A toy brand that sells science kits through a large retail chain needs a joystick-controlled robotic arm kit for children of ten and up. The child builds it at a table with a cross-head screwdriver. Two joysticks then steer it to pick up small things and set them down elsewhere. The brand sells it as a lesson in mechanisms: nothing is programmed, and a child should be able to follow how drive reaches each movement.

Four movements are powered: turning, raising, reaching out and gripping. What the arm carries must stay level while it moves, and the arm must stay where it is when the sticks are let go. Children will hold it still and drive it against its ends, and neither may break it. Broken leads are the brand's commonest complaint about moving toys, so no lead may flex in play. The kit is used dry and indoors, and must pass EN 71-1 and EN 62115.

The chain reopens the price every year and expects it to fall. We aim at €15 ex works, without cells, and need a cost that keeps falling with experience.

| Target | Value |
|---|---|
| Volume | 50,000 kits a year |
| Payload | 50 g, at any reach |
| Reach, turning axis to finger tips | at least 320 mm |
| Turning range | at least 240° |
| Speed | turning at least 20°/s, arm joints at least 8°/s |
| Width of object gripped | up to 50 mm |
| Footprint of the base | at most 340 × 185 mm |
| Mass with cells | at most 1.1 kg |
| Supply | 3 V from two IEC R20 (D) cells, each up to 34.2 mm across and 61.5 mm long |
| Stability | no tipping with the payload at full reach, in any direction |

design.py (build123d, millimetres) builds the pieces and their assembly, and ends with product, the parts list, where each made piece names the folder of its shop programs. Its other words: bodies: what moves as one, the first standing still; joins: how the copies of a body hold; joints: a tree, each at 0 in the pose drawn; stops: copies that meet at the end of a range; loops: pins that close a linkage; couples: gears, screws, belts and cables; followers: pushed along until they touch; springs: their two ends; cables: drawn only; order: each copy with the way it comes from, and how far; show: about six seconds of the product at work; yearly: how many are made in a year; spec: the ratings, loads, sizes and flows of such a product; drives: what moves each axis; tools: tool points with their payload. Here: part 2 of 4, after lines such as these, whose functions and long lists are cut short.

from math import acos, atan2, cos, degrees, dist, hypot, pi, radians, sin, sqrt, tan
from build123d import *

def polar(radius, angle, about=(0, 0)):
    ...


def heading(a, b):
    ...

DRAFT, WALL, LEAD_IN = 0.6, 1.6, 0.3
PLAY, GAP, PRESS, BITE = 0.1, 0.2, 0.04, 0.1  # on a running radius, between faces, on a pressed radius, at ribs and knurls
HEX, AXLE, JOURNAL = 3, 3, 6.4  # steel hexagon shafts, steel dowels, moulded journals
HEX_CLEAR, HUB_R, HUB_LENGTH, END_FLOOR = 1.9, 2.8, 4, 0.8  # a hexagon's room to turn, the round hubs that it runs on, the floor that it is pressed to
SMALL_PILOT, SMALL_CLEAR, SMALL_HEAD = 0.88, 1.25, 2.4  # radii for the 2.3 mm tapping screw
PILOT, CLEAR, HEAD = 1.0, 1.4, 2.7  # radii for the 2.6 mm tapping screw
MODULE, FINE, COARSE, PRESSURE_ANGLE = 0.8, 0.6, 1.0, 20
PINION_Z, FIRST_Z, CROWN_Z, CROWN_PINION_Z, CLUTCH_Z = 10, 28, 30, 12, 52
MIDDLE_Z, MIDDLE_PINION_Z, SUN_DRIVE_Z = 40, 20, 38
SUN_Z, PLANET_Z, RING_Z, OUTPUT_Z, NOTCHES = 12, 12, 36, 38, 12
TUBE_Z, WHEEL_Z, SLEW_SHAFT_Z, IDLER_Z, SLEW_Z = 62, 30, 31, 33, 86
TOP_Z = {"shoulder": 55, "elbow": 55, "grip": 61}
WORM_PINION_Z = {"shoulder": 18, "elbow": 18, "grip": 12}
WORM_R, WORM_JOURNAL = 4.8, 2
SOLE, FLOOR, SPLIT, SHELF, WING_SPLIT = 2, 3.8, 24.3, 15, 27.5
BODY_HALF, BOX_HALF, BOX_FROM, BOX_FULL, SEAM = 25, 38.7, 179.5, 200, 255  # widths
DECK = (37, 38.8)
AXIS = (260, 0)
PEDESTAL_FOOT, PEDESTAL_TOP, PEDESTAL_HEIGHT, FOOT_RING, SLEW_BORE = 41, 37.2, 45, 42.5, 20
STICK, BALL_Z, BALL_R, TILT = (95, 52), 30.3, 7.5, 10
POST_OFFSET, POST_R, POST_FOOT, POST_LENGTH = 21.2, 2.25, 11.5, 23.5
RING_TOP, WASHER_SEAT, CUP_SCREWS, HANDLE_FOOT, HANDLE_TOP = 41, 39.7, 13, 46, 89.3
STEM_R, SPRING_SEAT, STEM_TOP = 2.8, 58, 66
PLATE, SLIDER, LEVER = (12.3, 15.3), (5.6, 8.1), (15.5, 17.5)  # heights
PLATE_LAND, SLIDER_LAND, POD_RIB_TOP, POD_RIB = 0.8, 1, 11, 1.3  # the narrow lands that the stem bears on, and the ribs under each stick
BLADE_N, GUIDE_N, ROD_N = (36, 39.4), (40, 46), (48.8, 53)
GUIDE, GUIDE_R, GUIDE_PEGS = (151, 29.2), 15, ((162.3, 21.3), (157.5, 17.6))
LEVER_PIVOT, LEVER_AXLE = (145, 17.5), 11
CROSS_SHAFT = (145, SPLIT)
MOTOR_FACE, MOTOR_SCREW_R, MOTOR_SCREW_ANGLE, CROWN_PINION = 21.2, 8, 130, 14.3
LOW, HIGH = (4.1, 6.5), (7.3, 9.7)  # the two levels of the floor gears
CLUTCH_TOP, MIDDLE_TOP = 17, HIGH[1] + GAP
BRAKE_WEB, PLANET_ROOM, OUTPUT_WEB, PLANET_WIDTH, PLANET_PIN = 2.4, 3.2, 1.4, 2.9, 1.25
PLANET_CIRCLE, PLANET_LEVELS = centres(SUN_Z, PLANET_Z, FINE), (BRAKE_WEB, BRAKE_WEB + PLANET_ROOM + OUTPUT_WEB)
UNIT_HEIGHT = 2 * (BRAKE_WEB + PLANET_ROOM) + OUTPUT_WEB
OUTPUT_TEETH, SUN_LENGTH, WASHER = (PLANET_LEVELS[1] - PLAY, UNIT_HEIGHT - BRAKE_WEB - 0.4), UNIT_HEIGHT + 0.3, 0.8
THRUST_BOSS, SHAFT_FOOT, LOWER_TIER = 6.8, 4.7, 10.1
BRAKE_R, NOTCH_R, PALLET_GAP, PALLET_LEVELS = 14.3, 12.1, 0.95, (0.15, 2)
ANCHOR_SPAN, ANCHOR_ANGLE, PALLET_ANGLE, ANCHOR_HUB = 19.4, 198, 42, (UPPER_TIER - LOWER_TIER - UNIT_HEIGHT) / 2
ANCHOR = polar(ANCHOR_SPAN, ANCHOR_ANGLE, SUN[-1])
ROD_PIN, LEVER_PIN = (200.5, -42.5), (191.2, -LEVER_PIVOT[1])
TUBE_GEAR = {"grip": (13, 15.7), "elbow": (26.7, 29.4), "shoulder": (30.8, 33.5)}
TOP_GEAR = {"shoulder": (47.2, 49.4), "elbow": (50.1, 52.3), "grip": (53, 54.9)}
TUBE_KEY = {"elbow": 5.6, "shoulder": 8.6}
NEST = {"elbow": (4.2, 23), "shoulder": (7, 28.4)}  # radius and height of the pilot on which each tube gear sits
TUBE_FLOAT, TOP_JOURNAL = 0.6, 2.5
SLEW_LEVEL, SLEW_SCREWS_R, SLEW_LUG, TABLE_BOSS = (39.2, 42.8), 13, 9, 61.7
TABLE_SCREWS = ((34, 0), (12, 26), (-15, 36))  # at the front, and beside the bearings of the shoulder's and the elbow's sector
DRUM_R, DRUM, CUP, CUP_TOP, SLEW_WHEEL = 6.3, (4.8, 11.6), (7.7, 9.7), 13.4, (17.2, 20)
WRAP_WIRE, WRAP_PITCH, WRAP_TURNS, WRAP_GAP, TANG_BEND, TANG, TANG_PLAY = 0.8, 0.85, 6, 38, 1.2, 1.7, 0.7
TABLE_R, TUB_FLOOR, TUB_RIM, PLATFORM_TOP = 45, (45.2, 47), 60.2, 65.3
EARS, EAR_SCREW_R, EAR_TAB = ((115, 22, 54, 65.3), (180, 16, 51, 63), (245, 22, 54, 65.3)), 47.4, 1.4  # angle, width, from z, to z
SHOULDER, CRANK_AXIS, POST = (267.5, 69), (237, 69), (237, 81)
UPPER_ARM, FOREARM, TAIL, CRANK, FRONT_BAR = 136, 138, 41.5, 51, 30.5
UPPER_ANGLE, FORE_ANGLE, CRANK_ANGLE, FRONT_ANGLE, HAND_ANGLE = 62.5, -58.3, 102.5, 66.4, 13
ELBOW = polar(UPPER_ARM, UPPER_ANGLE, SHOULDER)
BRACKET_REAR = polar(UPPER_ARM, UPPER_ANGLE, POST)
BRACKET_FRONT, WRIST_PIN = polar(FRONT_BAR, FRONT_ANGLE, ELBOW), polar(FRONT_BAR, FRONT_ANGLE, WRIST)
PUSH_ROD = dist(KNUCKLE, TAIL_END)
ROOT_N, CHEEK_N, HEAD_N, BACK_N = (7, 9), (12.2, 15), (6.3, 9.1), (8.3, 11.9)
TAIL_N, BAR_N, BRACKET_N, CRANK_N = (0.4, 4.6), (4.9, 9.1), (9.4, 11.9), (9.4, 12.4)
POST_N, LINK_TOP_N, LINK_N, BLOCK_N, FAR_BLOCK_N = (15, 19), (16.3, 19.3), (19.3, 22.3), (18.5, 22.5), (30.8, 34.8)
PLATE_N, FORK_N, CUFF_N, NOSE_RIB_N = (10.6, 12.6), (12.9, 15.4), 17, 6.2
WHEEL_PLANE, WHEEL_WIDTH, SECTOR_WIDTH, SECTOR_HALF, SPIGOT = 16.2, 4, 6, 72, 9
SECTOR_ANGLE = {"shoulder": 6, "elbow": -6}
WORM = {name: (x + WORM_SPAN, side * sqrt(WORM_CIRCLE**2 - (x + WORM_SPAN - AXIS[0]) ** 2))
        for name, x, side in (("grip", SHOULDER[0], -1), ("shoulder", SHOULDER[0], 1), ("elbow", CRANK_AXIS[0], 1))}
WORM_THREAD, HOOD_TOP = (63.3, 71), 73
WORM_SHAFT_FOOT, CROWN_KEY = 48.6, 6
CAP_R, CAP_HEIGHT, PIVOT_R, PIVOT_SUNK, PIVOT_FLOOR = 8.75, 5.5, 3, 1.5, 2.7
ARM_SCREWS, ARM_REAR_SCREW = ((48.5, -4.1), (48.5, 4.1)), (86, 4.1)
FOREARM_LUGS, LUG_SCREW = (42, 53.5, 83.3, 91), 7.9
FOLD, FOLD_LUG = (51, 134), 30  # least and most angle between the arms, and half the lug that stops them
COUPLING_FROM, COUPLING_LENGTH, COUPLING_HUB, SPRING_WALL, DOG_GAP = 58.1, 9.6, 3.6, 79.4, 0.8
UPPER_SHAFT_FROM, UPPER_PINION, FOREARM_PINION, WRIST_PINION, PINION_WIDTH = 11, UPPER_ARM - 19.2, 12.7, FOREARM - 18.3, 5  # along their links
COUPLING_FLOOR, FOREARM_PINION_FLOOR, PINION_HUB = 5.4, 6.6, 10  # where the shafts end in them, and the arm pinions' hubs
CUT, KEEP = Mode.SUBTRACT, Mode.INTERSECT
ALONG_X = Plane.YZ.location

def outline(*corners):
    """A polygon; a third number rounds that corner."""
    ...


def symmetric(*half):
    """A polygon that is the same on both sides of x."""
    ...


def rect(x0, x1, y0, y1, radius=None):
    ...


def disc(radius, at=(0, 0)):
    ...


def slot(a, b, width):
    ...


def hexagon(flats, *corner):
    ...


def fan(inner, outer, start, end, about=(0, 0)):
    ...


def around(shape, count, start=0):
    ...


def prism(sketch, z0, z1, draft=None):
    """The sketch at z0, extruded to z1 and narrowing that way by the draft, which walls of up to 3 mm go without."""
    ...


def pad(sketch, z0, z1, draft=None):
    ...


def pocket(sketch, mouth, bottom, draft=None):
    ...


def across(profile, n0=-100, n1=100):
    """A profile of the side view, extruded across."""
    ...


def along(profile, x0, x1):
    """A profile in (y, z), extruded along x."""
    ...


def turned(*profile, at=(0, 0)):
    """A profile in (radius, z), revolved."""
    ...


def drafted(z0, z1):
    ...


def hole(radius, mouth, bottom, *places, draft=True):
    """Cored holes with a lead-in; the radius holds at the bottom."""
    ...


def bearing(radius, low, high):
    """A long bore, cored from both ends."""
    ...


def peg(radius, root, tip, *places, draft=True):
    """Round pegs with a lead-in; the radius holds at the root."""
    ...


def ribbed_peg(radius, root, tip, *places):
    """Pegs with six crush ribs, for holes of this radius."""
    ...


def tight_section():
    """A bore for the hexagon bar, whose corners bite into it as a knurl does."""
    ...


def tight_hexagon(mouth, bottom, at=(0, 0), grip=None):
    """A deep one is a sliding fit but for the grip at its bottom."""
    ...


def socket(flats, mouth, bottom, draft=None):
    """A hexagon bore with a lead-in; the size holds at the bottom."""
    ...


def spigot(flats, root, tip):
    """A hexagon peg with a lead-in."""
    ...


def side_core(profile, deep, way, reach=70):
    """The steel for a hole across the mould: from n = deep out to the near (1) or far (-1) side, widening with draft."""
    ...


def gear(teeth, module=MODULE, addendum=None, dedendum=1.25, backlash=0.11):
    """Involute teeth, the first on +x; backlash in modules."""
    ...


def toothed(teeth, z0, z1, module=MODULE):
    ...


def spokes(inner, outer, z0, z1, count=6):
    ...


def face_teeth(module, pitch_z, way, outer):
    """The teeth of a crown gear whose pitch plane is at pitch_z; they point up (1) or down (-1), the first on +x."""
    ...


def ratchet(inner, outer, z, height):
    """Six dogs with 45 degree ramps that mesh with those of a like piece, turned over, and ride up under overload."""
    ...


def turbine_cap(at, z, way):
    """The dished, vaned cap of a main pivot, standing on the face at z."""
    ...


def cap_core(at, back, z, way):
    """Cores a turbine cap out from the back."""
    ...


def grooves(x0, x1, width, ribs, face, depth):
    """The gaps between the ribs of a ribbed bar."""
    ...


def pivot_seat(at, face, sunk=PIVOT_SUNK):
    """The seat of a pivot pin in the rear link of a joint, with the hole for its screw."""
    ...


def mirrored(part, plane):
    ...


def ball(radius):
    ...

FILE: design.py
def make_near_stick_ring():
    line, skirt = RING_TOP - 2.2, 1.6
    edge = lambda inset: outline(*(polar(hypot(30.3 - inset, 8.3 - 0.41 * inset), 90 * k + hand * degrees(atan2(8.3 - 0.41 * inset, 30.3 - inset))) for k in range(4) for hand in (-1, 1))) & rect(-40, 40, -40, 25 - inset)
    posts = [polar(POST_OFFSET * sqrt(2), 45 + 90 * k) for k in range(4)]
    with BuildPart() as ring:
        pad(edge(0), line, RING_TOP, 25)
        pad(edge(0), line, BALL_Z)
        pocket(edge(skirt + 0.1), BALL_Z, RING_TOP - 1.8)
        pad(rect(28.62, 30.17, -7, 7), BALL_Z, PLATE[0])
        for at in posts:
            lug = slot(polar(-1.4, heading((0, 0), at), at), at, 5.6)
            pad(lug, line, POST_FOOT + POST_LENGTH)
            pad(lug, line, RING_TOP + 1.5)
            hole(SMALL_CLEAR, RING_TOP + 1.5, POST_FOOT + POST_LENGTH, at)
        # the upper half of the ball's socket
        pad(disc(12.7), RING_TOP - 1.8, WASHER_SEAT - 1.4)
        pad(disc(7.2), WASHER_SEAT - 1.4, BALL_Z + 5)
        pad([disc(2.4, (x, 0)) for x in (-CUP_SCREWS, CUP_SCREWS)], RING_TOP - 1.8, BALL_Z + 2.7)
        hole(SMALL_PILOT, BALL_Z + 2.7, WASHER_SEAT, (-CUP_SCREWS, 0), (CUP_SCREWS, 0))
        pad(disc(15.5), RING_TOP, RING_TOP + 1, 20)
        pocket(disc(11.6), RING_TOP + 1, WASHER_SEAT)
        add(ball(BALL_R + PLAY), mode=CUT)
        gate = (WASHER_SEAT - BALL_Z) * tan(radians(TILT)) + (STEM_R - drafted(BALL_Z, WASHER_SEAT) + 0.03) / cos(radians(TILT))
        pocket(rect(-gate, gate, -gate, gate, 2.7), WASHER_SEAT, WASHER_SEAT - 3.6, 0)  # the gate that stops the stick and spares the linkage
    return ring.part


def make_far_stick_ring():
    return mirrored(make_near_stick_ring(), Plane.XZ)


def make_stick_cup():
    top = BALL_Z + 2.7
    with BuildPart() as cup:
        add(ball(10.5) & prism(disc(11), BALL_Z - 8.8, BALL_Z, 0))
        pad(disc(10.5), BALL_Z, top)
        add([Rot(0, 0, 45 + 90 * k) * prism(rect(5, 11.5, -0.5, 0.5), BALL_Z, BALL_Z - 8.8) & ball(11.1) for k in range(4)])
        add(turned((0, BALL_Z - 5), (9.6, BALL_Z - 5), (9.7, BALL_Z - 3.8), (0, BALL_Z - 3.8)) - ball(9))
        pad(slot((-CUP_SCREWS, 0), (CUP_SCREWS, 0), 5.4), top - 2, top)
        add(ball(BALL_R + PLAY), mode=CUT)
        pocket([disc(BALL_R + PLAY), *(disc(SMALL_CLEAR, (x, 0)) for x in (-CUP_SCREWS, CUP_SCREWS))], top, BALL_Z)
        pocket(disc(4.2), BALL_Z - 8.8, BALL_Z - 5.8)
    return cup.part


def make_post():
    with BuildPart() as post:
        for end in (0, POST_LENGTH):
            peg(POST_R, POST_LENGTH / 2, end)
        for end, bottom in ((0, 7.5), (POST_LENGTH, POST_LENGTH - 7.5)):
            hole(SMALL_PILOT - 0.04, end, bottom)
    return post.part


def make_stick_plate():
    """Slides across when the stick leans sideways; its forks run on the two inner posts."""
    reach, shoulder, pin = 23.7, 21.9, STICK[1] - LEVER_PIVOT[1]
    half = ((0, -6), (9, -6, 2), (27, 10, 3), (27, reach), (POST_OFFSET + 2.4, reach), (POST_OFFSET + 2.4, 15.5, 1), (POST_OFFSET - 2.4, 15.5, 1), (POST_OFFSET - 2.4, shoulder), (7, shoulder, 1), (7, pin + 4.5, 2))
    with BuildPart() as plate:
        pad(outline(*half[1:], *((-x, y, *r) for x, y, *r in half[:0:-1])), *PLATE)
        pocket([slot((-3.5, 0), (3.5, 0), 3.8), slot((-0.4, pin), (0.4, pin), 3.2), rect(-11, 11, 7, 17, 2)], PLATE[1], PLATE[0])
        pocket(slot((-3.5, 0), (3.5, 0), 4.9), PLATE[1], PLATE[0] + PLATE_LAND)
    return plate.part


def stick_lever(hub_top):
    """Carries the plate's travel to the lower anchor; broad, so that it yields 0.05 mm a newton"""
    tail, fork = STICK[0] - LEVER_PIVOT[0], LEVER_PIN[0] - LEVER_PIVOT[0]
    with BuildPart() as lever:
        pad(outline((tail - 2.1, -2.1, 2), (-3, -2.9), (3, -2.9), (6, -2), (fork - 6, -2), (fork - 4, -3.6), (fork + 2.4, -3.6), (fork + 2.4, 3.6), (fork - 4, 3.6), (0, 8.7, 20), (tail - 2.1, 2.1, 2)), *LEVER)
        pocket(slot((fork - 1, 0), (fork + 5, 0), 3.15), LEVER[1], LEVER[0])
        peg(2.8, LEVER[1], hub_top)
        peg(1.5, LEVER[0], PLATE[0] + 0.3, (tail, 0))
        bearing(AXLE / 2 + 0.06, LEVER[0], hub_top)
    return lever.part


def make_near_stick_lever():
    return stick_lever(CROSS_SHAFT[1] - HEX_CLEAR - PLAY)


def make_far_stick_lever():
    return mirrored(stick_lever(CROSS_SHAFT[1] - HUB_R - GAP), Plane.XZ)


def make_near_stick_link():
    """Slides along when the stick leans fore or aft. Drawn in the side view."""
    inner, outer, rib = STICK[1] - 4.15, STICK[1] + 4.15, PLATE[0] - 0.15
    with BuildPart() as link:
        pad(outline((119.5, SLIDER[0]), (130, SLIDER[0]), (132, 7.5), (137, 20.5, 3), (147, 24, 2), (155, 24, 2), (155, 32.7, 2), (146, 32.7, 3), (133, 23.5, 3), (129, rib), (119.5, rib)), *BLADE_N, 0)
        arm = outline((119.5, SLIDER[0]), (129, SLIDER[0]), (129, SLIDER[1]), (125.5, SLIDER[1]), (125.5, rib), (122.5, rib), (122.5, SLIDER[1]), (119.5, SLIDER[1]))
        pad(arm, BLADE_N[1], outer)
        pad(rect(118.6, 119.8, *SLIDER), inner, BLADE_N[0])
        pad([rect(78.5, 119.8, *SLIDER), *(rect(x, x + 2, SLIDER[0], rib) for x in (86, 103))], inner, outer)
        pad(rect(STICK[0] - 4.3, STICK[0] + 4.3, *SLIDER), inner, inner - 4.2)
        pad(rect(STICK[0] - 4.3, STICK[0] + 4.3, SLIDER[0] + PLAY, SLIDER[1] - PLAY), outer, outer + 2)
        land = SLIDER[1] - SLIDER_LAND
        throat = ((2.2, SLIDER[0] - 1), (2.2, land - 0.5), (1.82, land), (1.82, SLIDER[1] + 1))
        pocket(outline(*((STICK[0] + x, z) for x, z in throat), *((STICK[0] - x, z) for x, z in throat[::-1])), outer + 2, inner - 2.2, 0.5)
        tight_hexagon(BLADE_N[1], BLADE_N[0], (GUIDE[0] - 0.5, GUIDE[1]))
    return link.part


def make_far_stick_link():
    return mirrored(make_near_stick_link(), Plane.XY)


def make_near_guide():
    """The vaned wheel whose slot guides the yellow rod."""
    back, face = GUIDE_N
    legs = [(x - GUIDE[0], z - GUIDE[1]) for x, z in GUIDE_PEGS]
    with BuildPart() as guide:
        add(turned((0, back), (GUIDE_R, back), (GUIDE_R - 0.07, face - 0.6), (GUIDE_R - 0.6, face), (12.3, face), (11.8, face - 2.4), (7, back + 1.6), (0, back + 1.6)))
        add(around(across(outline((7.4, back + 1), (12.3, back + 1), (12.3, face - 0.8), (7.4, face - 3)), -0.5, 0.5), 14, 8))
        pad([disc(2, at) for at in legs], back, back + 1.6)
        pad([disc(2, at) for at in legs], back, BODY_HALF + 0.05)
        ribbed_peg(1.5, BODY_HALF + 0.05, BODY_HALF - 2.8, *legs)
        pocket(slot((-4.8, 0), (3.8, 0), 5.1), back + 3, back)
        pocket(around(disc(0.5, (13.5, 0)), 4, 80), face, face - 1)
    return guide.part


def make_far_guide():
    return mirrored(make_near_guide(), Plane.XY)


def make_stick_rod():
    back, face = ROD_N
    fork, end = ROD_PIN[0] - GUIDE[0] + 0.5, 207 - GUIDE[0] + 0.5
    with BuildPart() as rod:
        pad([disc(5.5), rect(0, end + 0.1, -4.15, 4.15)], back, back + 1.6, 1)
        pad([*(slot((x, y), (end - 0.85, y), 1.6) for x, y in ((0, -3.3), (-2.5, 0), (0, 3.3))), fan(3.9, 5.45, 40, 320)], back + 1.6, face, 1)
        peg(2.4, back, BLADE_N[1] + 0.6)
        pad(rect(-1, 1, -3.8, 3.8), back, GUIDE_N[0] + 2)  # keeps the guide on its pegs
        pad(disc(2.2), BLADE_N[1] + 1, BLADE_N[1])
        pad(hexagon(HEX), BLADE_N[1], BLADE_N[0] + 0.4)
        pad([rect(fork + x, fork + x + 2.2, -2.7, 2.7) for x in (-3.75, 1.55)], back, 39.5)
    return rod.part


# Main reduction

def make_motor_pinion():
    with BuildPart() as pinion:
        toothed(PINION_Z, 0, 4.5)
        hole(1 - PRESS / 2, 0, 4.5, draft=False)
    return pinion.part


def make_first_gear():
    with BuildPart() as wheel:
        toothed(FIRST_Z, 0, 3.5)
        pocket(disc(8.6) - disc(3.2), 3.5, 1.8)
        peg(JOURNAL / 2, 0, -2.9)
        pad(disc(4.5), 0, -0.7)
        tight_hexagon(-2.9, 2.5)
    return wheel.part


def make_shaft_bush():
    """Its sleeve pushes the crown pinion along the cross shaft to its place."""
    sleeve = CROWN_PINION - BODY_HALF - PLAY
    with BuildPart() as bush:
        pad(disc(4.5), 0, 1.4)
        peg(JOURNAL / 2, 0, -2.9)
        pad(disc(HUB_R), -2.9, sleeve)
        tight_hexagon(sleeve, 1.4 - END_FLOOR, grip=5)
    return bush.part


def make_shaft_collar():
    with BuildPart() as collar:
        peg(JOURNAL / 2, 0, 2)
        tight_hexagon(0, 2)
    return collar.part


def make_cross_pinion():
    with BuildPart() as pinion:
        pad(gear(PINION_Z), 0, 4.8)
        peg(HUB_R, 4.8, 4.8 + HUB_LENGTH)
        tight_hexagon(4.8 + HUB_LENGTH, 0, grip=4.8)
    return pinion.part


def make_main_crown():
    pitch_z = SPLIT - MODULE * PINION_Z / 2
    web = pitch_z - 1.25 * MODULE
    with BuildPart() as crown:
        pad(disc(13.3), web - 1.4, web)
        face_teeth(MODULE, pitch_z, 1, 13.2)
        pad(disc(5.8), web - 1.4, HIGH[1] + 1)
        toothed(CROWN_PINION_Z, HIGH[0], HIGH[1] + 1)
        pocket(disc(4.4) - disc(2.9), web, HIGH[1] + 3)
        peg(2.85, web, SPLIT - 2)
        bearing(AXLE / 2 + 0.06, HIGH[0], SPLIT - 2)
    return crown.part


def clutch_wheel():
    thick = LOW[1] - LOW[0]
    toothed(CLUTCH_Z, 0, thick)
    spokes(10, 17.5, 0, thick)
    ratchet(4.5, 8, thick, DOG_GAP)
    return thick


def make_lower_clutch_gear():
    """Its hub carries the upper gear, the spring and its washer, so that the spring presses on nothing that stands still."""
    top = CLUTCH_TOP - LOW[0]
    with BuildPart() as wheel:
        peg(3.3, clutch_wheel(), top)
        hole(2 + PLAY, 0, HIGH[1] + 0.3 - LOW[0])
        hole(SMALL_PILOT, top, top - 5.8)
    return wheel.part


def make_upper_clutch_gear():
    with BuildPart() as wheel:
        hole(3.3 + PLAY, clutch_wheel(), 0)
    return wheel.part


def make_middle_gear():
    with BuildPart() as wheel:
        toothed(MIDDLE_Z, *LOW)
        toothed(MIDDLE_PINION_Z, LOW[1], HIGH[1])
        pocket(disc(5.6) - disc(3.8), HIGH[1], LOW[1] - 0.5, 0)
        hole(2.3 + PLAY, LOW[0], HIGH[1], draft=False)
    return wheel.part


def make_sun_drive():
    with BuildPart() as wheel:
        toothed(SUN_DRIVE_Z, *HIGH)
        pad(disc(4.6), HIGH[0], THRUST_BOSS)
        pad(disc(4.6), HIGH[1], LOWER_TIER)
        peg(JOURNAL / 2, THRUST_BOSS, FLOOR + GAP)
        tight_hexagon(LOWER_TIER, SHAFT_FOOT)
    return wheel.part


# Planetary selectors: holding the ring turns the output one way, holding the carrier the other

def notches():
    return around(symmetric((NOTCH_R, 1.3), (BRAKE_R + 1, 1.8)), NOTCHES)


def ring_teeth():
    return gear(RING_Z, FINE, 1.25, 0.75, -0.13)


def planet_places():
    return [polar(PLANET_CIRCLE, 120 * k) for k in range(3)]


def make_sun():
    journal = BRAKE_WEB + 0.45
    with BuildPart() as sun:
        toothed(SUN_Z, journal, SUN_LENGTH - journal, FINE)
        for end, root in ((0, journal), (SUN_LENGTH, SUN_LENGTH - journal)):
            pad(disc(2.8), root, end)
            socket(HEX + 0.06, end, SUN_LENGTH / 2)
    return sun.part


def make_planet():
    tip = FINE * (PLANET_Z / 2 + 1) + 0.05
    with BuildPart() as planet:
        toothed(PLANET_Z, 0, PLANET_WIDTH, FINE)
        add(turned((0, 0), (tip, 0), (tip, PLANET_WIDTH - LEAD_IN), (tip - 0.7, PLANET_WIDTH), (0, PLANET_WIDTH)), mode=KEEP)
        hole(PLANET_PIN + PLAY, 0, PLANET_WIDTH, draft=False)
    return planet.part


def make_brake_ring():
    top = BRAKE_WEB + PLANET_ROOM
    with BuildPart() as ring:
        pad(disc(BRAKE_R) - notches(), 0, BRAKE_WEB)
        pad(disc(BRAKE_R), BRAKE_WEB, top)
        pocket(ring_teeth(), top, BRAKE_WEB, 0)
        hole(2.8 + PLAY, BRAKE_WEB, 0)
    return ring.part


def make_output_ring():
    web, top = (BRAKE_WEB + PLANET_ROOM, PLANET_LEVELS[1]), UNIT_HEIGHT - BRAKE_WEB
    with BuildPart() as ring:
        pad(disc(13.5), web[0], OUTPUT_TEETH[0])
        toothed(OUTPUT_Z, *OUTPUT_TEETH)
        pad(disc(12.6), OUTPUT_TEETH[1], top)
        pocket(ring_teeth(), top, web[1], 0)
        hole(4.35, web[0], web[1])
        peg(PLANET_PIN, web[0], PLANET_LEVELS[0] + GAP, *planet_places(), draft=False)
    return ring.part


def make_brake_carrier():
    with BuildPart() as carrier:
        pad(disc(BRAKE_R) - notches(), UNIT_HEIGHT - BRAKE_WEB, UNIT_HEIGHT)
        hole(2.8 + PLAY, UNIT_HEIGHT - BRAKE_WEB, UNIT_HEIGHT)
        peg(PLANET_PIN, UNIT_HEIGHT - BRAKE_WEB, PLANET_LEVELS[1] + GAP, *planet_places(), draft=False)
    return carrier.part


def anchor(pin):
    """Two pallets, one for the ring and one for the carrier, and a tail with a pin for the stick's linkage.
    A pallet enters 1.9 deep, and its load pushes it out with a fifth of its force, which friction just balances: the stick sets it and draws it with under 2 N."""
    sun, tail = polar(-ANCHOR_SPAN, ANCHOR_ANGLE), (pin[0] - ANCHOR[0], pin[1] - ANCHOR[1])
    (low, high), tip, arm_r = PALLET_LEVELS, BRAKE_R + PALLET_GAP, 19
    with BuildPart() as piece:
        for hand, levels in ((-1, (low, high)), (1, (UNIT_HEIGHT - high, UNIT_HEIGHT - low))):
            way = ANCHOR_ANGLE + hand * PALLET_ANGLE
            pallet = Pos(*sun) * Rot(0, 0, way) * symmetric((tip, 0.7, 0.2), (tip + 2, 0.9), (tip + 2.6, 1.4), (arm_r, 1.4))
            pad([slot((0, 0), polar(arm_r, way, sun), 3), pallet], *levels)
        pad(Rot(0, 0, heading((0, 0), tail)) * outline((0, -2.8), (4, -3.7), (hypot(*tail) + 2.3, -2.3, 2), (hypot(*tail) + 2.3, 2.3, 2), (5, 1.3), (0, 1)), low, high)
        pad(disc(2.9), high, -ANCHOR_HUB)
        pad(disc(2.9), high, UNIT_HEIGHT + ANCHOR_HUB)
        pad(Rot(0, 0, heading((0, 0), polar(arm_r, ANCHOR_ANGLE + PALLET_ANGLE, sun))) * rect(1, 3.4, -1.2, 1.2), UNIT_HEIGHT - high, low)
        peg(1.52, high, UNIT_HEIGHT - 2.6, tail)
        bearing(AXLE / 2 + 0.06, -ANCHOR_HUB, UNIT_HEIGHT + ANCHOR_HUB)
    return piece.part


def make_lower_anchor():
    return anchor(LEVER_PIN)


def make_upper_anchor():
    return anchor(ROD_PIN)


# The three drives that rise through the slewing axis, and the slewing gear

def spoked(teeth, z0, z1, hub):
    toothed(teeth, z0, z1)
    spokes(hub + 2, MODULE * teeth / 2 - 4, z0, z1)


def make_grip_tube_gear():
    (low, high), (pilot, seat) = TUBE_GEAR["grip"], NEST["elbow"]
    with BuildPart() as wheel:
        spoked(TUBE_Z, low, high, 5)
        peg(pilot + drafted(high, seat), high, seat)
        pad(disc(4.3), low, THRUST_BOSS)
        peg(JOURNAL / 2, THRUST_BOSS, FLOOR + GAP)
        hole(2.4, seat, low - 1)
        socket(HEX + 0.06, low - 1, SHAFT_FOOT, 0)
    return wheel.part


def make_elbow_tube_gear():
    (low, high), (pilot, seat), (next_pilot, next_seat) = TUBE_GEAR["elbow"], NEST["elbow"], NEST["shoulder"]
    with BuildPart() as wheel:
        spoked(TUBE_Z, low, high, 7)
        pad(disc(pilot + WALL), low, seat - 2)
        hole(pilot + PLAY, seat - 2, seat)
        hole(next_pilot + PLAY, high, next_seat)
        socket(TUBE_KEY["elbow"] + PLAY, next_seat, seat, 0)
    return wheel.part


def make_shoulder_tube_gear():
    (low, high), (pilot, seat) = TUBE_GEAR["shoulder"], NEST["shoulder"]
    with BuildPart() as wheel:
        spoked(TUBE_Z, low, high, 6)
        peg(pilot, low, seat)
        socket(TUBE_KEY["shoulder"] + PLAY, high, seat, 0)
    return wheel.part


def tube_gear(name, radius, bore, key_top, rests_on):
    """It hangs by the thrust hub under its teeth, and its hexagon floats in the gear below."""
    (low, high), foot = TOP_GEAR[name], NEST[name][1] + TUBE_FLOAT
    with BuildPart() as tube:
        spoked(TOP_Z[name], low, high, 6)
        pad(disc(7.5), low, rests_on)
        pad(disc(radius), rests_on, key_top)
        spigot(TUBE_KEY[name], key_top, foot)
        hole(bore, high, foot)
        if name == "elbow":
            hole(HUB_R + PLAY, high, high - TOP_JOURNAL - 0.3)
    return tube.part


def make_elbow_tube():
    return tube_gear("elbow", 3.5, HEX_CLEAR, NEST["shoulder"][1] + TUBE_FLOAT, TOP_GEAR["shoulder"][1])


def make_shoulder_tube():
    return tube_gear("shoulder", 5.2, 3.42, TUBE_GEAR["shoulder"][1] + TUBE_FLOAT, TUB_FLOOR[1])


def make_grip_top_gear():
    (low, high), rests_on, shaft_top = TOP_GEAR["grip"], TOP_GEAR["elbow"][1], SHAFT_FOOT + HEX_SHAFTS["centre"]
    with BuildPart() as wheel:
        spoked(TOP_Z["grip"], low, high, 4)
        pad(disc(3.5), high, shaft_top + END_FLOOR)
        pad(disc(5), low, rests_on)
        peg(HUB_R, rests_on, rests_on - TOP_JOURNAL)
        tight_hexagon(rests_on - TOP_JOURNAL, shaft_top)
    return wheel.part


def worm_pinion(name):
    low, high = TOP_GEAR[name]
    with BuildPart() as pinion:
        pad(gear(WORM_PINION_Z[name]), low, high, DRAFT)
        pad(disc(3.4), low, TUB_FLOOR[1])
        peg(WORM_JOURNAL, TUB_FLOOR[1], TUB_FLOOR[0] + GAP)
        peg(3.4, high, WORM_THREAD[0])
        hole(HEX_CLEAR, WORM_THREAD[0], 52.4)
        tight_hexagon(52.4, WORM_SHAFT_FOOT)
    return pinion.part


def make_shoulder_pinion():
    return worm_pinion("shoulder")


def make_elbow_pinion():
    return worm_pinion("elbow")


def make_grip_pinion():
    return worm_pinion("grip")


def worm_ends():
    return [z - SHOULDER[1] for z in WORM_THREAD]


def worm_core():
    """The worm's blind bore, with its lead-in."""
    mouth, floor = worm_ends()[0], WORM_SHAFT_FOOT + HEX_SHAFTS["worm"] - SHOULDER[1]
    flare = ALONG_X * turned((0, -25), (HEX_CLEAR + 0.3, -25), (HEX_CLEAR + 0.3, mouth), (HEX_CLEAR - 0.2, mouth + 0.5), (0, mouth + 0.5))
    return along(Rot(0, 0, 90) * tight_section(), mouth, floor).fuse(flare)


def make_worm():
    """One start, right-handed, its axis along x; the groove passes through x = 0 on the -z side. Its round end runs in the hood's roof."""
    (low, high), pitch, slope = worm_ends(), pi * MODULE, tan(radians(PRESSURE_ANGLE))
    root, tip, half = WORM_R - 1.25 * MODULE, WORM_R + 0.7, pitch / 4 + 0.03
    with BuildPart() as upright:
        add(turned((0, low), (root - 0.2, low), (tip, low + 0.9), (tip, high - 0.7), (root - 0.2, high), (0, high)))
        section = Face(Wire.make_polygon([(r, 0, hand * (half + (r - WORM_R) * slope)) for r, hand in ((root, -1), (tip + 0.1, -1), (tip + 0.1, 1), (root, 1))]))
        turn = Solid.sweep(section, Wire([Edge.make_helix(pitch, pitch, WORM_R)]), is_frenet=True)
        for k in range(-3, 2):
            add(Pos(0, 0, k * pitch) * turn, mode=CUT)
        peg(WORM_JOURNAL, high, HOOD_TOP - SHOULDER[1])
    with BuildPart() as lying:
        add(upright.part, rotation=(0, 90, 0))
        add(worm_core(), mode=CUT)
    return lying.part


def between_tangs(inner, outer, offset):
    """The part of a ring that lies between the spring's two tangs, its sides this far from them toward the middle."""
    point = (TANG_BEND + offset) / sin(radians(WRAP_GAP))
    return (disc(outer) - disc(inner)) & symmetric((point, 0), polar(15, WRAP_GAP, (point, 0)))


def make_slew_shaft():
    """The edges of its cup's window stand outside the tangs: a push from the turntable winds the spring tight on the drum."""
    with BuildPart() as shaft:
        pad(disc(CUP[1]), CUP_TOP, DRUM[0] - GAP, 1)
        pocket(disc(CUP[0]), DRUM[0] - GAP, DRUM[1], 1)
        pocket(between_tangs(CUP[0] - 0.4, CUP[1] + 1, -WRAP_WIRE / 2 - TANG_PLAY), DRUM[0] - GAP, CUP_TOP)
        pad(disc(5.2), CUP_TOP, DECK[0] - GAP)
        toothed(PINION_Z, *SLEW_LEVEL)
        pad(disc(4.95), DECK[0] - GAP, SLEW_LEVEL[0])
        hole(3.32, DRUM[1], DRUM[1] + 8)
        pocket(disc(3.2), DRUM[1] + 8, DECK[0] - 2.2)
        hole(1.4, DECK[0] - 2.2, SLEW_LEVEL[1] - 1.5)
    return shaft.part


def make_slew_wheel():
    """Its finger stands between the tangs: either way it opens the spring, and then pushes the cup through the tang."""
    with BuildPart() as wheel:
        toothed(SLEW_SHAFT_Z, *SLEW_WHEEL)
        pad(disc(6.9), SLEW_WHEEL[0], CUP_TOP)
        pad(between_tangs(CUP[0] - 0.1, CUP[1], WRAP_WIRE / 2 + TANG_PLAY - PLAY), SLEW_WHEEL[0], DRUM[0] - GAP)
        pad(between_tangs(6, CUP[1] - 1, WRAP_WIRE / 2 + TANG_PLAY + PLAY), SLEW_WHEEL[0], CUP_TOP + GAP)
        bearing(5.2 + 0.06, CUP_TOP, SLEW_WHEEL[1])
    return wheel.part


def make_slew_spring():
    """Wound 0.2 mm smaller than the drum."""
    coil, wire, wrap = DRUM_R + WRAP_WIRE / 2, WRAP_WIRE / 2, 360 * WRAP_TURNS - 2 * WRAP_GAP
    low, high = DRUM[0] + wire, DRUM[0] + wire + WRAP_PITCH * wrap / 360
    with BuildPart() as spring:
        pad(disc(coil + wire) - disc(coil - wire), low - wire, high + wire, 0)
        for hand, z in ((1, low), (-1, high)):
            reach, side = coil + TANG_BEND, -hand * TANG_BEND
            bend = Edge.make_three_point_arc((coil, 0), polar(TANG_BEND, 180 + hand * 45, (reach, 0)), (reach, side))
            path = Wire([bend, Edge.make_line((reach, side), (reach + TANG, side))])
            add(spun((0, 0), z, hand * WRAP_GAP) * Solid.sweep(Face(Wire.make_circle(wire - 0.01, Plane(path @ 0, z_dir=path % 0))), path))
    return spring.part


def make_idler():
    with BuildPart() as idler:
        toothed(IDLER_Z, *SLEW_LEVEL)
        pocket(disc(10.4) - disc(5.6), SLEW_LEVEL[1], SLEW_LEVEL[1] - 1.6)
        hole(2.5 + PLAY, *SLEW_LEVEL, draft=False)
    return idler.part


def make_idler_cap():
    foot = SLEW_LEVEL[1] + GAP
    with BuildPart() as cap:
        add(turned((0, foot), (5.5, foot), (5.45, foot + 1.9), (4.2, foot + 3.3), (0, foot + 3.3)))
        hole(2.55, foot, 44.6)
        pocket(disc(SMALL_CLEAR), foot + 3.3, 44.6)
    return cap.part


def slew_screws():
    return [polar(SLEW_SCREWS_R, 120 * k) for k in range(3)]


def make_slew_gear():
    with BuildPart() as wheel:
        toothed(SLEW_Z, *SLEW_LEVEL)
        pocket(disc(30.5) - disc(21), SLEW_LEVEL[1], SLEW_LEVEL[0] + 1.8)
        pad([disc(2.6, at) for at in slew_screws()], SLEW_LEVEL[0], 35.5)
        hole(SMALL_PILOT, SLEW_LEVEL[1], 35.5, *slew_screws())
        pad(fan(18.5, 23.5, -SLEW_LUG, SLEW_LUG), SLEW_LEVEL[0], DECK[0])
        hole(6, SLEW_LEVEL[1], SLEW_LEVEL[0])
    return wheel.part


# Turntable, about the slewing axis

def on_table(point):
    return point[0] - AXIS[0], point[1]


def make_tub():
    with BuildPart() as tub:
        add(turned((0, TUB_FLOOR[0]), (41, TUB_FLOOR[0]), (TABLE_R - 0.12, 50), (TABLE_R, TUB_RIM), (0, TUB_RIM)))
        for angle, width, low, high in EARS:
            turn, box = Rot(0, 0, angle), rect(41.5, 51.4, -width / 2, width / 2, 1.5)
            pad(turn * box, TUB_RIM, low)
            add(turn * across(outline((49.4, low), (52, low), (52, low + 2.2))), mode=CUT)
            pad(turn * (box - rect(30, TABLE_R + 0.3, -20, 20) - rect(40, 50, -width / 2 + 1.5, width / 2 - 1.5)), TUB_RIM, high)
            pocket([turn * rect(45.9, 49.8, *sorted((hand * 2.8, hand * (width / 2 - 1.6)))) for hand in (1, -1)], TUB_RIM, low + 1.6)
            hole(SMALL_PILOT, TUB_RIM, low + 1, polar(EAR_SCREW_R, angle))
        add(turned((0, TUB_FLOOR[1]), (40.3, TUB_FLOOR[1]), (TABLE_R - 1.72, 50.6), (TABLE_R - 1.6, TUB_RIM), (0, TUB_RIM)), mode=CUT)
        peg(SLEW_BORE, TUB_FLOOR[0], SLEW_LEVEL[1])  # journal and thrust face
        pad(disc(37) - disc(31.8), TUB_FLOOR[0], PEDESTAL_HEIGHT)
        pocket(around(fan(7.5, 17.8, 22, 98), 3), SLEW_LEVEL[1], TUB_FLOOR[0])
        hole(5.28, TUB_FLOOR[1], SLEW_LEVEL[1])
        hole(SMALL_HEAD, TUB_FLOOR[1], SLEW_LEVEL[1] + 1.8, *slew_screws())
        pocket([disc(SMALL_CLEAR, at) for at in slew_screws()], SLEW_LEVEL[1] + 1.8, SLEW_LEVEL[1])
        hole(WORM_JOURNAL + PLAY, TUB_FLOOR[1], TUB_FLOOR[0], *map(on_table, WORM.values()))
        pad([disc(2.8, at) for at in TABLE_SCREWS], TUB_FLOOR[1], TABLE_BOSS)
        webs = [Rot(0, 0, heading((0, 0), at)) * rect(hypot(*at), TABLE_R, -0.7, 0.7) for at in TABLE_SCREWS[1:]]  # tie the loaded posts to the wall
        add((prism(webs, TUB_FLOOR[1], TUB_RIM - 3) & turned((0, TUB_FLOOR[0]), (40.5, TUB_FLOOR[0]), (TABLE_R - 1, 50.5), (TABLE_R - 1, TUB_RIM), (0, TUB_RIM))).solids())
        hole(SMALL_PILOT, TABLE_BOSS, 54, *TABLE_SCREWS)
        hole(1.3, PEDESTAL_HEIGHT, 52.8, *TABLE_SCREWS)
    return tub.part

def platform_side_cores():
    shoulder, crank, post = map(on_table, (SHOULDER, CRANK_AXIS, POST))
    cores = [(side_core(disc(2.8 - PRESS, shoulder), way * (BLOCK_N[0] - 0.5), way, 50), way) for way in (1, -1)]
    cores += [(side_core(disc(2.8 - PRESS, crank), deep, way, 50), way) for deep, way in ((POST_N[0] - 0.3, 1), (-FAR_BLOCK_N[0] + 0.3, -1))]
    return cores + [(side_core(disc(CLEAR, post), POST_N[0] - 0.3, 1, 50) + side_core(disc(PIVOT_R + 0.05, post), POST_N[1] - PIVOT_SUNK, 1, 50), 1)]


def platform_body():
    hoods = [turned((0, PLATFORM_TOP), (7.05, PLATFORM_TOP), (6.98, HOOD_TOP - 1.4), (5.5, HOOD_TOP), (0, HOOD_TOP), at=on_table(at)) for at in WORM.values()]
    return prism(disc(TABLE_R), TUB_RIM, PLATFORM_TOP).fuse(*hoods)


def make_platform():
    under = PLATFORM_TOP - 1.8
    shoulder, crank = SHOULDER[0] - AXIS[0], CRANK_AXIS[0] - AXIS[0]
    upright = lambda profile, n0, n1: across(profile) & prism(rect(-60, 60, -n1, -n0), PLATFORM_TOP - 1, 90, 0.52)
    with BuildPart() as platform:
        add(platform_body())
        pad(fan(TABLE_R - 1.7, TABLE_R - 0.1, 143, 230), PLATFORM_TOP, 70, 1.5)
        pad([fan(TABLE_R - 1.7, TABLE_R - 0.1, a, a + 15) for a in (99, 246)], PLATFORM_TOP, PLATFORM_TOP + 2, 3)
        for angle, width, low, high in EARS:
            pad(Rot(0, 0, angle) * rect(43.8, 49.8, -4, 4), TUB_RIM, TUB_RIM + EAR_TAB)
            pocket(disc(SMALL_CLEAR, polar(EAR_SCREW_R, angle)), TUB_RIM + EAR_TAB, TUB_RIM)
        pocket(disc(TABLE_R - WALL), TUB_RIM, under)
        hole(WORM_R + 0.95, under, WORM_THREAD[1] + GAP, *map(on_table, WORM.values()))
        hole(WORM_JOURNAL + PLAY, WORM_THREAD[1] + GAP, HOOD_TOP, *map(on_table, WORM.values()))
        pilot = outline((41, under), (TABLE_R - 1, under), (TABLE_R - 1, TUB_RIM), (TABLE_R - WALL - 0.08, TUB_RIM), (TABLE_R - WALL - 0.11, TUB_RIM - 1.8), (TABLE_R - WALL - 0.6, TUB_RIM - 2.4), (41.1, TUB_RIM - 2.4))
        add(around(across(pilot) & prism(rect(40, 45, -0.7, 0.7), under, TUB_RIM - 2.4), 6, 30))  # centre the platform in the tub
        peg(1.8, under, TOP_GEAR["grip"][1] + GAP, (0, 21.6), (0, -21.6))  # hold the gears down
        pad([disc(3.9, at) for at in TABLE_SCREWS], under, TABLE_BOSS)  # take the pull of the worms
        hole(SMALL_HEAD, PLATFORM_TOP, TABLE_BOSS + 1.5, *TABLE_SCREWS)
        pocket([disc(SMALL_CLEAR, at) for at in TABLE_SCREWS], TABLE_BOSS + 1.5, TABLE_BOSS)
        block = outline((shoulder - 6, under), (shoulder + 6, under), (shoulder + 4.6, 73.6, 1), (shoulder - 4.6, 73.6, 1))
        add([upright(block, *BLOCK_N), upright(block, -BLOCK_N[1], -BLOCK_N[0])])
        add(upright(outline((crank - 5, under), (crank + 5, under), (crank + 4.6, 73.6, 1), (crank - 4.6, 73.6, 1)), -FAR_BLOCK_N[1], -FAR_BLOCK_N[0]))
        add(upright(outline((crank - 8, under), (crank + 8, under), (crank + 7.2, POST[1] + 5.5, 5), (crank - 7.2, POST[1] + 5.5, 5)), *POST_N))
        openings = [rect(shoulder - 15.5, shoulder + 13.1, -BLOCK_N[0] + PLAY, BLOCK_N[0] - PLAY), rect(shoulder, shoulder + 13.8, -ROOT_N[1] - 0.4, ROOT_N[1] + 0.4),
                    rect(crank - 15.5, crank + 15.1, -POST_N[0] + PLAY, -CRANK_N[0] + 0.4),
                    rect(crank - 9, crank + 6.6, -10, FAR_BLOCK_N[0] - PLAY), rect(crank - 8.9, crank + 13.1, WORM["elbow"][1] + WHEEL_WIDTH / 2 - SECTOR_WIDTH - 0.3, FAR_BLOCK_N[0] - PLAY)]
        pocket(openings, under, HOOD_TOP + 0.5, 0.52)
        add([core for core, way in platform_side_cores()], mode=CUT)
    return platform.part


# Arm: every link lies along x from its first pivot, with z toward the near side

def make_grip_wheel():
    with BuildPart() as wheel:
        toothed(WHEEL_Z, 0, WHEEL_WIDTH)
        pocket(disc(10.2) - disc(9.2), WHEEL_WIDTH, WHEEL_WIDTH - 1)
        pocket(disc(8) - disc(5.2), 0, 1.8)
        socket(CROWN_KEY + PLAY, 0, WHEEL_WIDTH, 0)
    return wheel.part


def make_sector():
    """Its teeth stay in the worm wherever the links let the arm go"""
    with BuildPart() as sector:
        pad([(Rot(0, 0, 6) * gear(WHEEL_Z)) & fan(5, 14, -SECTOR_HALF, SECTOR_HALF), disc(6.8)], 0, SECTOR_WIDTH, 0)
        socket(SPIGOT - 2 * PRESS, SECTOR_WIDTH, 0, 0)
    return sector.part


def make_axle_bush():
    """Pressed into the platform, it holds an end of the round shoulder axle, and its end keeps the crown gear in mesh."""
    mouth = WHEEL_PLANE + WHEEL_WIDTH / 2 + PLAY - BLOCK_N[1]
    with BuildPart() as bush:
        pad(outline(*(polar(3 if k % 2 else 3.5, 22.5 * k) for k in range(16))), 0, 1.8)
        ribbed_peg(2.8 - PRESS, 0, mouth)
        hole(AXLE / 2 + 0.02, mouth, PLAY, draft=False)
        pocket(disc(1.2), 1.8, PLAY)
    return bush.part


def make_keeper():
    with BuildPart() as keeper:
        pad([disc(3.2), outline((0, -1.5), (11, -1.5), (12.5, 1.5), (0, 1.5))], 0, 1.6)
        peg(2.88, 0, -12)
        hole(1.2, -12, 0)
    return keeper.part


def make_shoulder_crown():
    """It runs on the shoulder axle, and carries the near arm on its hub and the grip wheel on its hexagon"""
    pitch_n, wheel = MODULE * PINION_Z / 2, WHEEL_PLANE - WHEEL_WIDTH / 2
    web = pitch_n + 1.25 * MODULE
    with BuildPart() as crown:
        pad(disc(13.3), web, web + 1.6)
        face_teeth(MODULE, pitch_n, -1, 13.2)
        pad(disc(5.5), web + 1.6, ROOT_N[0] - PLAY)
        pad(disc(4), web + 1.6, wheel)
        spigot(CROWN_KEY, wheel, wheel + WHEEL_WIDTH)
        bearing(AXLE / 2 + 0.06, web, wheel + WHEEL_WIDTH)
    return crown.part


def shaft_bed(x0, x1, radius=HUB_R + PLAY):
    """The half-round bed of an acetal hub; the hexagon shafts themselves touch nothing."""
    return along(disc(radius), x0, x1)


def screw_well(at, face, seat, foot):
    pad(disc(3.5, at), face + (1 if foot > face else -1), foot)
    hole(SMALL_HEAD - 0.1, face, seat, at)
    pocket(disc(SMALL_CLEAR, at), seat, foot)


def upper_arm_body(inset=0):
    """The box part of an upper arm half; with an inset, the room in it."""
    box = prism(rect(18 if inset else 0, 102 if inset else 120, -8.4 + inset, 8.4 - inset), 0, 20)
    lid = outline((16.1, 0), (103.6, 0), (103.75, CHEEK_N[1] - 1.1 * inset), (36 + 0.9 * inset, CHEEK_N[1] - 1.1 * inset), (33 + 0.9 * inset, ROOT_N[1] - 1.5 * inset), (16, ROOT_N[1] - 1.5 * inset))
    return box & across(lid)


def upper_arm_half(near):
    face, meet, hub_end = CHEEK_N[1], 2.5, UPPER_PINION - PINION_HUB - GAP
    wells, bosses = (ARM_SCREWS, [ARM_REAR_SCREW]) if near else ([(ARM_REAR_SCREW[0], -ARM_REAR_SCREW[1])], ARM_SCREWS)
    with BuildPart() as half:
        add(upper_arm_body())
        pad([disc(9.5), rect(0, 17, -8.2, 8.2)], *ROOT_N)
        pad([outline((102, 8.2), (104.8, 8.2), (109.8, 13.8), (126.4, 13.4), (UPPER_ARM, 8), (UPPER_ARM, -7), (124.2, -0.7), (112.8, -1.6), (103.7, -8.2), (102, -8.2)), disc(10, (UPPER_ARM, 0))], *CHEEK_N, DRAFT)
        pad(rect(hub_end - 1.2, hub_end + 2.3, -4, 4), CHEEK_N[0], 0)  # bears the pinion's hub
        add(upper_arm_body(WALL), mode=CUT)
        grooves(11, 32, 14.6, 6, ROOT_N[1], 1)
        add(Solid.make_loft([Wire.make_polygon([(x, -8.5, face + 0.1), (x, -8.5 + wide, face + 0.1), (x, -8.5, face + 0.1 - wide / 3)]) for x, wide in ((63, 0.6), (67, 4.3), (104.5, 4.3))], ruled=True), mode=CUT)
        turbine_cap((UPPER_ARM, 0), face, 1)
        cap_core((UPPER_ARM, 0), CHEEK_N[0], face, 1)
        hole(3.1 + PLAY, CHEEK_N[0], face + 0.5, (UPPER_ARM, 0), draft=False)
        for at in wells:
            screw_well(at, face, meet + 1.6, meet)
        pad([disc(2.25, at) for at in bosses], face - 1, -meet)
        pad([rect(s - 2.15, s + 2.15, *sorted((t, 1.85 * t))) for s, t in bosses], face - 1.5, 0)
        hole(SMALL_PILOT - 0.02, -meet, 6, *bosses)
        add([shaft_bed(10, 30), shaft_bed(30, hub_end, HEX_CLEAR + PLAY), shaft_bed(hub_end, UPPER_PINION, HUB_R)], mode=CUT)
        if near:
            hole(4 + PLAY, *ROOT_N)
        else:
            end = WHEEL_PLANE + WHEEL_WIDTH / 2
            pad(disc(5.8), ROOT_N[1], end - SECTOR_WIDTH)
            pad(Rot(0, 0, UPPER_ANGLE - SECTOR_ANGLE["shoulder"]) * hexagon(SPIGOT), end - SECTOR_WIDTH, end)
            bearing(AXLE / 2 + 0.06, ROOT_N[0], end)
            # a rib and a thrust ring keep the elbow's crown gear in mesh
            rib = outline((102.5, CHEEK_N[0]), (102.5, HUB_R + 0.6), (hub_end + 2.3, HUB_R + 0.6), (UPPER_PINION + 1, BACK_N[0]), (UPPER_ARM - 13, BACK_N[0]), (UPPER_ARM - 9.5, CHEEK_N[0]))
            add(across(rib) & prism(rect(100, UPPER_ARM, 0, 2.2), CHEEK_N[0], 0))
            pad(disc(9, (UPPER_ARM, 0)) - disc(7.4, (UPPER_ARM, 0)), CHEEK_N[0], BACK_N[1] + PLAY)
            stops = [fan(3.5, 8, start, start + 25, (UPPER_ARM, 0)) for start in (FOLD_LUG - FOLD[0], -FOLD_LUG - FOLD[1] - 25)]
            add((prism(stops, face + 4.2, CHEEK_N[0]) & turned((4, CHEEK_N[0]), (7.3, CHEEK_N[0]), (7.3, face + 4.1), (4, face + 1.5), at=(UPPER_ARM, 0))).solids())
    return half.part


def make_near_upper_arm():
    return upper_arm_half(True)


def make_far_upper_arm():
    return upper_arm_half(False)


def make_crank():
    sector = SECTOR_WIDTH - WORM["elbow"][1] - WHEEL_WIDTH / 2
    with BuildPart() as crank:
        pad([disc(13.5), symmetric((0, 6.7), (CRANK - 9, 6.7), (CRANK - 8, 7.5), (CRANK, 7.5)), disc(7.5, (CRANK, 0))], *CRANK_N)
        pocket(rect(15, CRANK - 9.5, 5.4, 7), CRANK_N[1], CRANK_N[1] - 1)
        pad(disc(4.1), CRANK_N[1], POST_N[0] - 0.15)
        pad(disc(5.9), CRANK_N[0], sector)
        pad(Rot(0, 0, SECTOR_ANGLE["elbow"] - CRANK_ANGLE) * hexagon(SPIGOT), sector, sector - SECTOR_WIDTH)
        hole(2.85, POST_N[0] - 0.15, 6)
        hole(2.85, sector - SECTOR_WIDTH, -22)
        hole(2.2, 6, -22)
        hole(PIVOT_R + PLAY, *CRANK_N, (CRANK, 0))
    return crank.part


def make_push_rod():
    back, face = BAR_N
    with BuildPart() as rod:
        pad([rect(0, PUSH_ROD, -5.5, 5.5), disc(7.5), disc(7.5, (PUSH_ROD, 0))], back, face)
        grooves(8, PUSH_ROD - 8, 10.9, 5, face, 2.8)
        pivot_seat((0, 0), face)
        hole(6.2, face, face - 1.6, (PUSH_ROD, 0))
        hole(PIVOT_R + PLAY, back, face - 1.6, (PUSH_ROD, 0))
    return rod.part


def make_level_link():
    lower = outline((0, -6.2), (81.8, -7.6, 1), (95.4, 6.3, 1), (103.5, 3.3), (105.5, 13), (97, 16.1), (91, 18, 1), (77.1, 2.4, 1), (38.2, 2.4), (34.4, 5.5), (0, 5.8))
    upper = outline((101.4, 4.1), (132.3, -6.7), (UPPER_ARM, 0), (131, 6), (103.5, 13.7))
    with BuildPart() as link:
        pad([lower, disc(6.7)], *LINK_N)
        pad([upper, disc(6.7, (UPPER_ARM, 0))], *LINK_TOP_N)
        hole(PIVOT_R + PLAY, *LINK_N)
        hole(PIVOT_R + PLAY, *LINK_TOP_N, (UPPER_ARM, 0))
    return link.part


def make_bracket():
    """The triangle at the elbow that keeps the hand level; not turned, so x and y are those of the side view."""
    back, face = BRACKET_N
    rear, front = ((x - ELBOW[0], z - ELBOW[1]) for x, z in (BRACKET_REAR, BRACKET_FRONT))
    top = LINK_TOP_N[0] - 0.3
    with BuildPart() as bracket:
        pad([outline((-22.5, 19.5), (11, 31), (16.5, 25.5), (9.5, 8), (6, -4), (-15, 0), (-26.5, 5), (-33, 9), (-31, 16)), disc(8), disc(5.5, rear), disc(5, front)], back, face)
        lines = [slot(a, b, 0.6) for a, b in (((-23, 18.5), (-20.5, 13)), ((-20.5, 13), (-18, 2.5)), ((-5.5, 9), (-5.5, 15.5)), ((-5.5, 15.5), (1, 19)), ((1, 19), (1, 26.5)))]
        pocket(lines, face, face - 0.4)
        pocket([outline((-5, z), (-0.5, z + 2), (-0.5, z + 3.1), (-5, z + 1.1)) for z in (17.3, 19.5, 21.7)], face, face - 0.8)
        pad(disc(4.8, rear), face, top)
        pivot_seat(rear, top)
        hole(HEAD, back, top - PIVOT_SUNK - PIVOT_FLOOR, rear)
        hole(3.1 + PLAY, back, face)
        hole(PIVOT_R + PLAY, back, face, front)
    return bracket.part


def make_front_rod():
    back, face = BAR_N
    low, high = FORK_N[0], FORK_N[0] + 3
    with BuildPart() as rod:
        pad([rect(0, 88.5, -5, 5), disc(5.4)], back, face)
        pad([rect(-10, -4, y - 0.55, y + 0.55) for y in (-3.3, -1.1, 1.1, 3.3)], back, back + 2.5)
        grooves(12, 86, 9.9, 5, face, 2.8)
        add(across(outline((87, back), (89.5, back), (94.5, low), (94.5, high), (92.5, high), (87, face - 1))) & prism(rect(80, 100, -4.98, 4.98), back, high))
        pad([rect(93.5, FOREARM, -4.8, 4.8), disc(6.2, (FOREARM, 0))], low, high)
        pivot_seat((0, 0), face)
        hole(4 + PLAY, low, high, (FOREARM, 0))
    return rod.part


def pivot_pin(length, head_r, head, slotted):
    """Its head bears at z = 0; a screw from behind draws its end onto the seat in the rear link."""
    with BuildPart() as pin:
        add(turned((0, 0), (head_r, 0), (head_r, head - 0.4), (head_r - 0.4, head), (0, head)))
        peg(PIVOT_R + 0.02, 0, -length)
        hole(PILOT - 0.03, -length, min(5.9 - length, head - 1.2))
        if slotted:
            pocket(rect(-head_r, head_r, -0.4, 0.4), head, head - 0.4)
    return pin.part


def make_knuckle_pin():
    return pivot_pin(5, 5.25, 2.4, True)


def make_tail_pin():
    return pivot_pin(4.6 + PIVOT_SUNK, 6, 1.4, False)


def make_link_pin():
    return pivot_pin(5, 4.25, 2.4, True)


def make_rod_pin():
    return pivot_pin(4.5, 4.25, 2.6, False)


def make_link_cap():
    with BuildPart() as cap:
        turbine_cap((0, 0), 0, 1)
        cap_core((0, 0), 0, 0, 1)
        peg(PIVOT_R + 0.02, 0, -5)
        hole(PILOT - 0.03, -5, 0.9)
    return cap.part


def make_elbow_crown():
    pitch_n = -COARSE * PINION_Z / 2
    web = pitch_n - 1.25 * COARSE
    with BuildPart() as crown:
        pad(disc(17.6), web, -BACK_N[0] + 0.4)
        pocket(around(fan(8.5, 13, 6, 24), 12), web, -BACK_N[0] + 0.4)
        face_teeth(COARSE, pitch_n, 1, 17.5)
        pad(disc(4.5), -BACK_N[0] + 0.4, -BACK_N[0] + PLAY)
        peg(3.1, -BACK_N[0] + PLAY, -CHEEK_N[1])
        peg(3.1, web, 0)
        hole(1.85, -CHEEK_N[1], web - 1)
        socket(HEX + 0.06, 0, web - 1, 0)
    return crown.part


def make_elbow_bush():
    with BuildPart() as bush:
        pad(disc(4.5), HEAD_N[0] - 1.4, HEAD_N[0] - PLAY)
        peg(3.1, HEAD_N[0] - 1.4, PLAY)
        peg(3.14, HEAD_N[0] - PLAY, CHEEK_N[1] - 0.9)
        hole(1.85, CHEEK_N[1] - 0.9, HEAD_N[0] + 1)
        tight_hexagon(PLAY, HEAD_N[0] + 1)
    return bush.part


def make_coarse_pinion():
    with BuildPart() as pinion:
        toothed(PINION_Z, 0, PINION_WIDTH, COARSE)
        peg(HUB_R, 0, -PINION_HUB)
        tight_hexagon(-PINION_HUB, PINION_WIDTH - END_FLOOR, grip=5)
    return pinion.part


def make_forearm_pinion():
    with BuildPart() as pinion:
        pad(gear(PINION_Z, COARSE), 0, 11)
        peg(HUB_R, 11, 11 + HUB_LENGTH)
        tight_hexagon(11 + HUB_LENGTH, FOREARM_PINION_FLOOR, grip=6.5)
        hole(1.8, 0, FOREARM_PINION_FLOOR - 1.2)
    return pinion.part


def make_coupling():
    """Half of the slip coupling that limits the grip; its dogs are on z = 0."""
    with BuildPart() as half:
        pad(outline(*(polar(r, 22.5 * k + a) for k in range(16) for r, a in ((6.1, -7.5), (7.25, -4.5), (7.25, 4.5), (6.1, 7.5)))), 0, -COUPLING_LENGTH)
        ratchet(3, 5.6, 0, DOG_GAP)
        hole(4.1, -COUPLING_LENGTH, -COUPLING_HUB)  # the spring's seat, round the hub that runs in the forearm
        peg(HUB_R + 0.06, -COUPLING_HUB, -COUPLING_LENGTH - 3.2)
        tight_hexagon(-COUPLING_LENGTH - 3.2, -COUPLING_FLOOR)
        hole(1.4, 0, 1.2 - COUPLING_FLOOR)
    return half.part


def lugs(stations):
    return [(s, hand * LUG_SCREW) for s in stations for hand in (1, -1)]


def forearm_tube(inset=0):
    rear, front = 24.3 + inset, 58 - 1.2 * inset
    return along(disc(7.3 - inset), 20, 60) & across(outline((rear, 0), (front, 0), (front - 0.15, 10), (rear + 0.15, 10)))


def make_forearm_cover():
    back, face = TAIL_N
    with BuildPart() as cover:
        pad([disc(8.7), symmetric((-22, 5.7), (-1.2, 8.6), (0, 8.7), (9, 11.7), (22, 11.7, 2), (24.3, 9.3))], *HEAD_N, DRAFT)
        add(forearm_tube())
        add(prism(symmetric((23, 9.9), (24.3, 9.9), (26.6, 7.4)), 0, HEAD_N[1]) & across(outline((24, 0), (30, 0), (30, 10), (23.88, 10))))
        pad([rect(-TAIL, -6, -5.5, 5.5), disc(7.3, (-TAIL, 0))], back, face)
        # a box, open to the near side, joins the tail to the head, and takes the push rod's moment
        pad(rect(-22, -6, -5.65, 5.65), HEAD_N[0], back)
        add(across(outline((-23, face), (-22, face), (-18.5, HEAD_N[1]), (-23, HEAD_N[1]))), mode=CUT)
        pocket(rect(-19, -9.2, -3.5, 3.5, 1.5), HEAD_N[1], back + 2)
        add(across(outline((-7.2, 0), (0, 0), (0, HEAD_N[0]), (-7.05, HEAD_N[0]))), mode=CUT)
        pad([rect(-TAIL - 11, -TAIL - 5, y - 0.55, y + 0.55) for y in (-4.4, -2.2, 0, 2.2, 4.4)], back, back + 2.5)
        grooves(-TAIL + 8, -23, 10.9, 5, face, 2.8)
        pivot_seat((-TAIL, 0), face, 2 * PIVOT_SUNK)
        pad([disc(2.4, at) for at in lugs(FOREARM_LUGS[:2])], 0, 6.5)
        add([forearm_tube(1.7), shaft_bed(20, 60)], mode=CUT)
        hole(SMALL_PILOT, 0, 5.4, *lugs(FOREARM_LUGS[:2]))
        pocket(rect(9.8, 23.8, -6.6, 6.6, 1), *HEAD_N, DRAFT)
        hole(3.1 + PLAY, *HEAD_N)
    return cover.part


def cuff_room(way):
    return prism(rect(81.7, 93, -4.3, 4.3), 0, way * (CUFF_N - 2))


def fork_half(way):
    """The cuff and one cheek of the wrist fork, and half of the shaft's nose bearing."""
    back, face, top = (way * n for n in (*FORK_N, CUFF_N))
    pad(rect(79.5 if way > 0 else 79.9, 95, -7.6, 7.6), 0, top)
    pad([symmetric((94, 7.3), (121, 7.3), (122, 8.6), (FOREARM, 8.6)), disc(8.9, (FOREARM, 0))], back, face, DRAFT)
    pad(rect(94, 120.4, -7.3, 7.3), back, top)  # deep rails under the sleeve keep the wrist wheel in mesh
    pad([rect(94, 95.6, *sorted((hand * 4.05, hand * 7.25))) for hand in (1, -1)], back, 0)
    pad([rect(94, 95, *sorted((hand * 3.7, hand * 7.45))) for hand in (1, -1)], back, 0, 0)  # the mould's halves shut off here
    pocket(rect(94.8, 119.8, -4, 4), top, back, DRAFT)
    pocket(rect(119, 121, -4, 4), top, face, DRAFT)
    pad(rect(94, WRIST_PINION - PINION_HUB - 1, -3.3, 3.3), 0, way * 3.3)
    pad(rect(WRIST_PINION - PINION_HUB - 2, WRIST_PINION - 0.7, -3.8, 3.8), 0, way * 4.1)
    add([cuff_room(way), shaft_bed(70, 83), shaft_bed(83, 120, HEX_CLEAR + PLAY), shaft_bed(WRIST_PINION - PINION_HUB - 0.5, 125)], mode=CUT)
    turbine_cap((FOREARM, 0), face, way)
    cap_core((FOREARM, 0), back, face, way)


def make_cuff():
    with BuildPart() as cuff:
        pad([disc(2.4, at) for at in lugs(FOREARM_LUGS[2:])], 0, 6.5)
        fork_half(1)
        hole(SMALL_PILOT, 0, 5.4, *lugs(FOREARM_LUGS[2:]))
        pad(disc(3.9, (FOREARM, 0)), FORK_N[0], PLATE_N[1] + PLAY)  # takes the wrist wheel's thrust
        hole(2 - PRESS / 2, PLATE_N[1] + PLAY, 17, (FOREARM, 0), draft=False)
    return cuff.part


def spine_room():
    return prism(rect(26, 56, -4.1, 4.1), 0, -BACK_N[1] + 1.8)
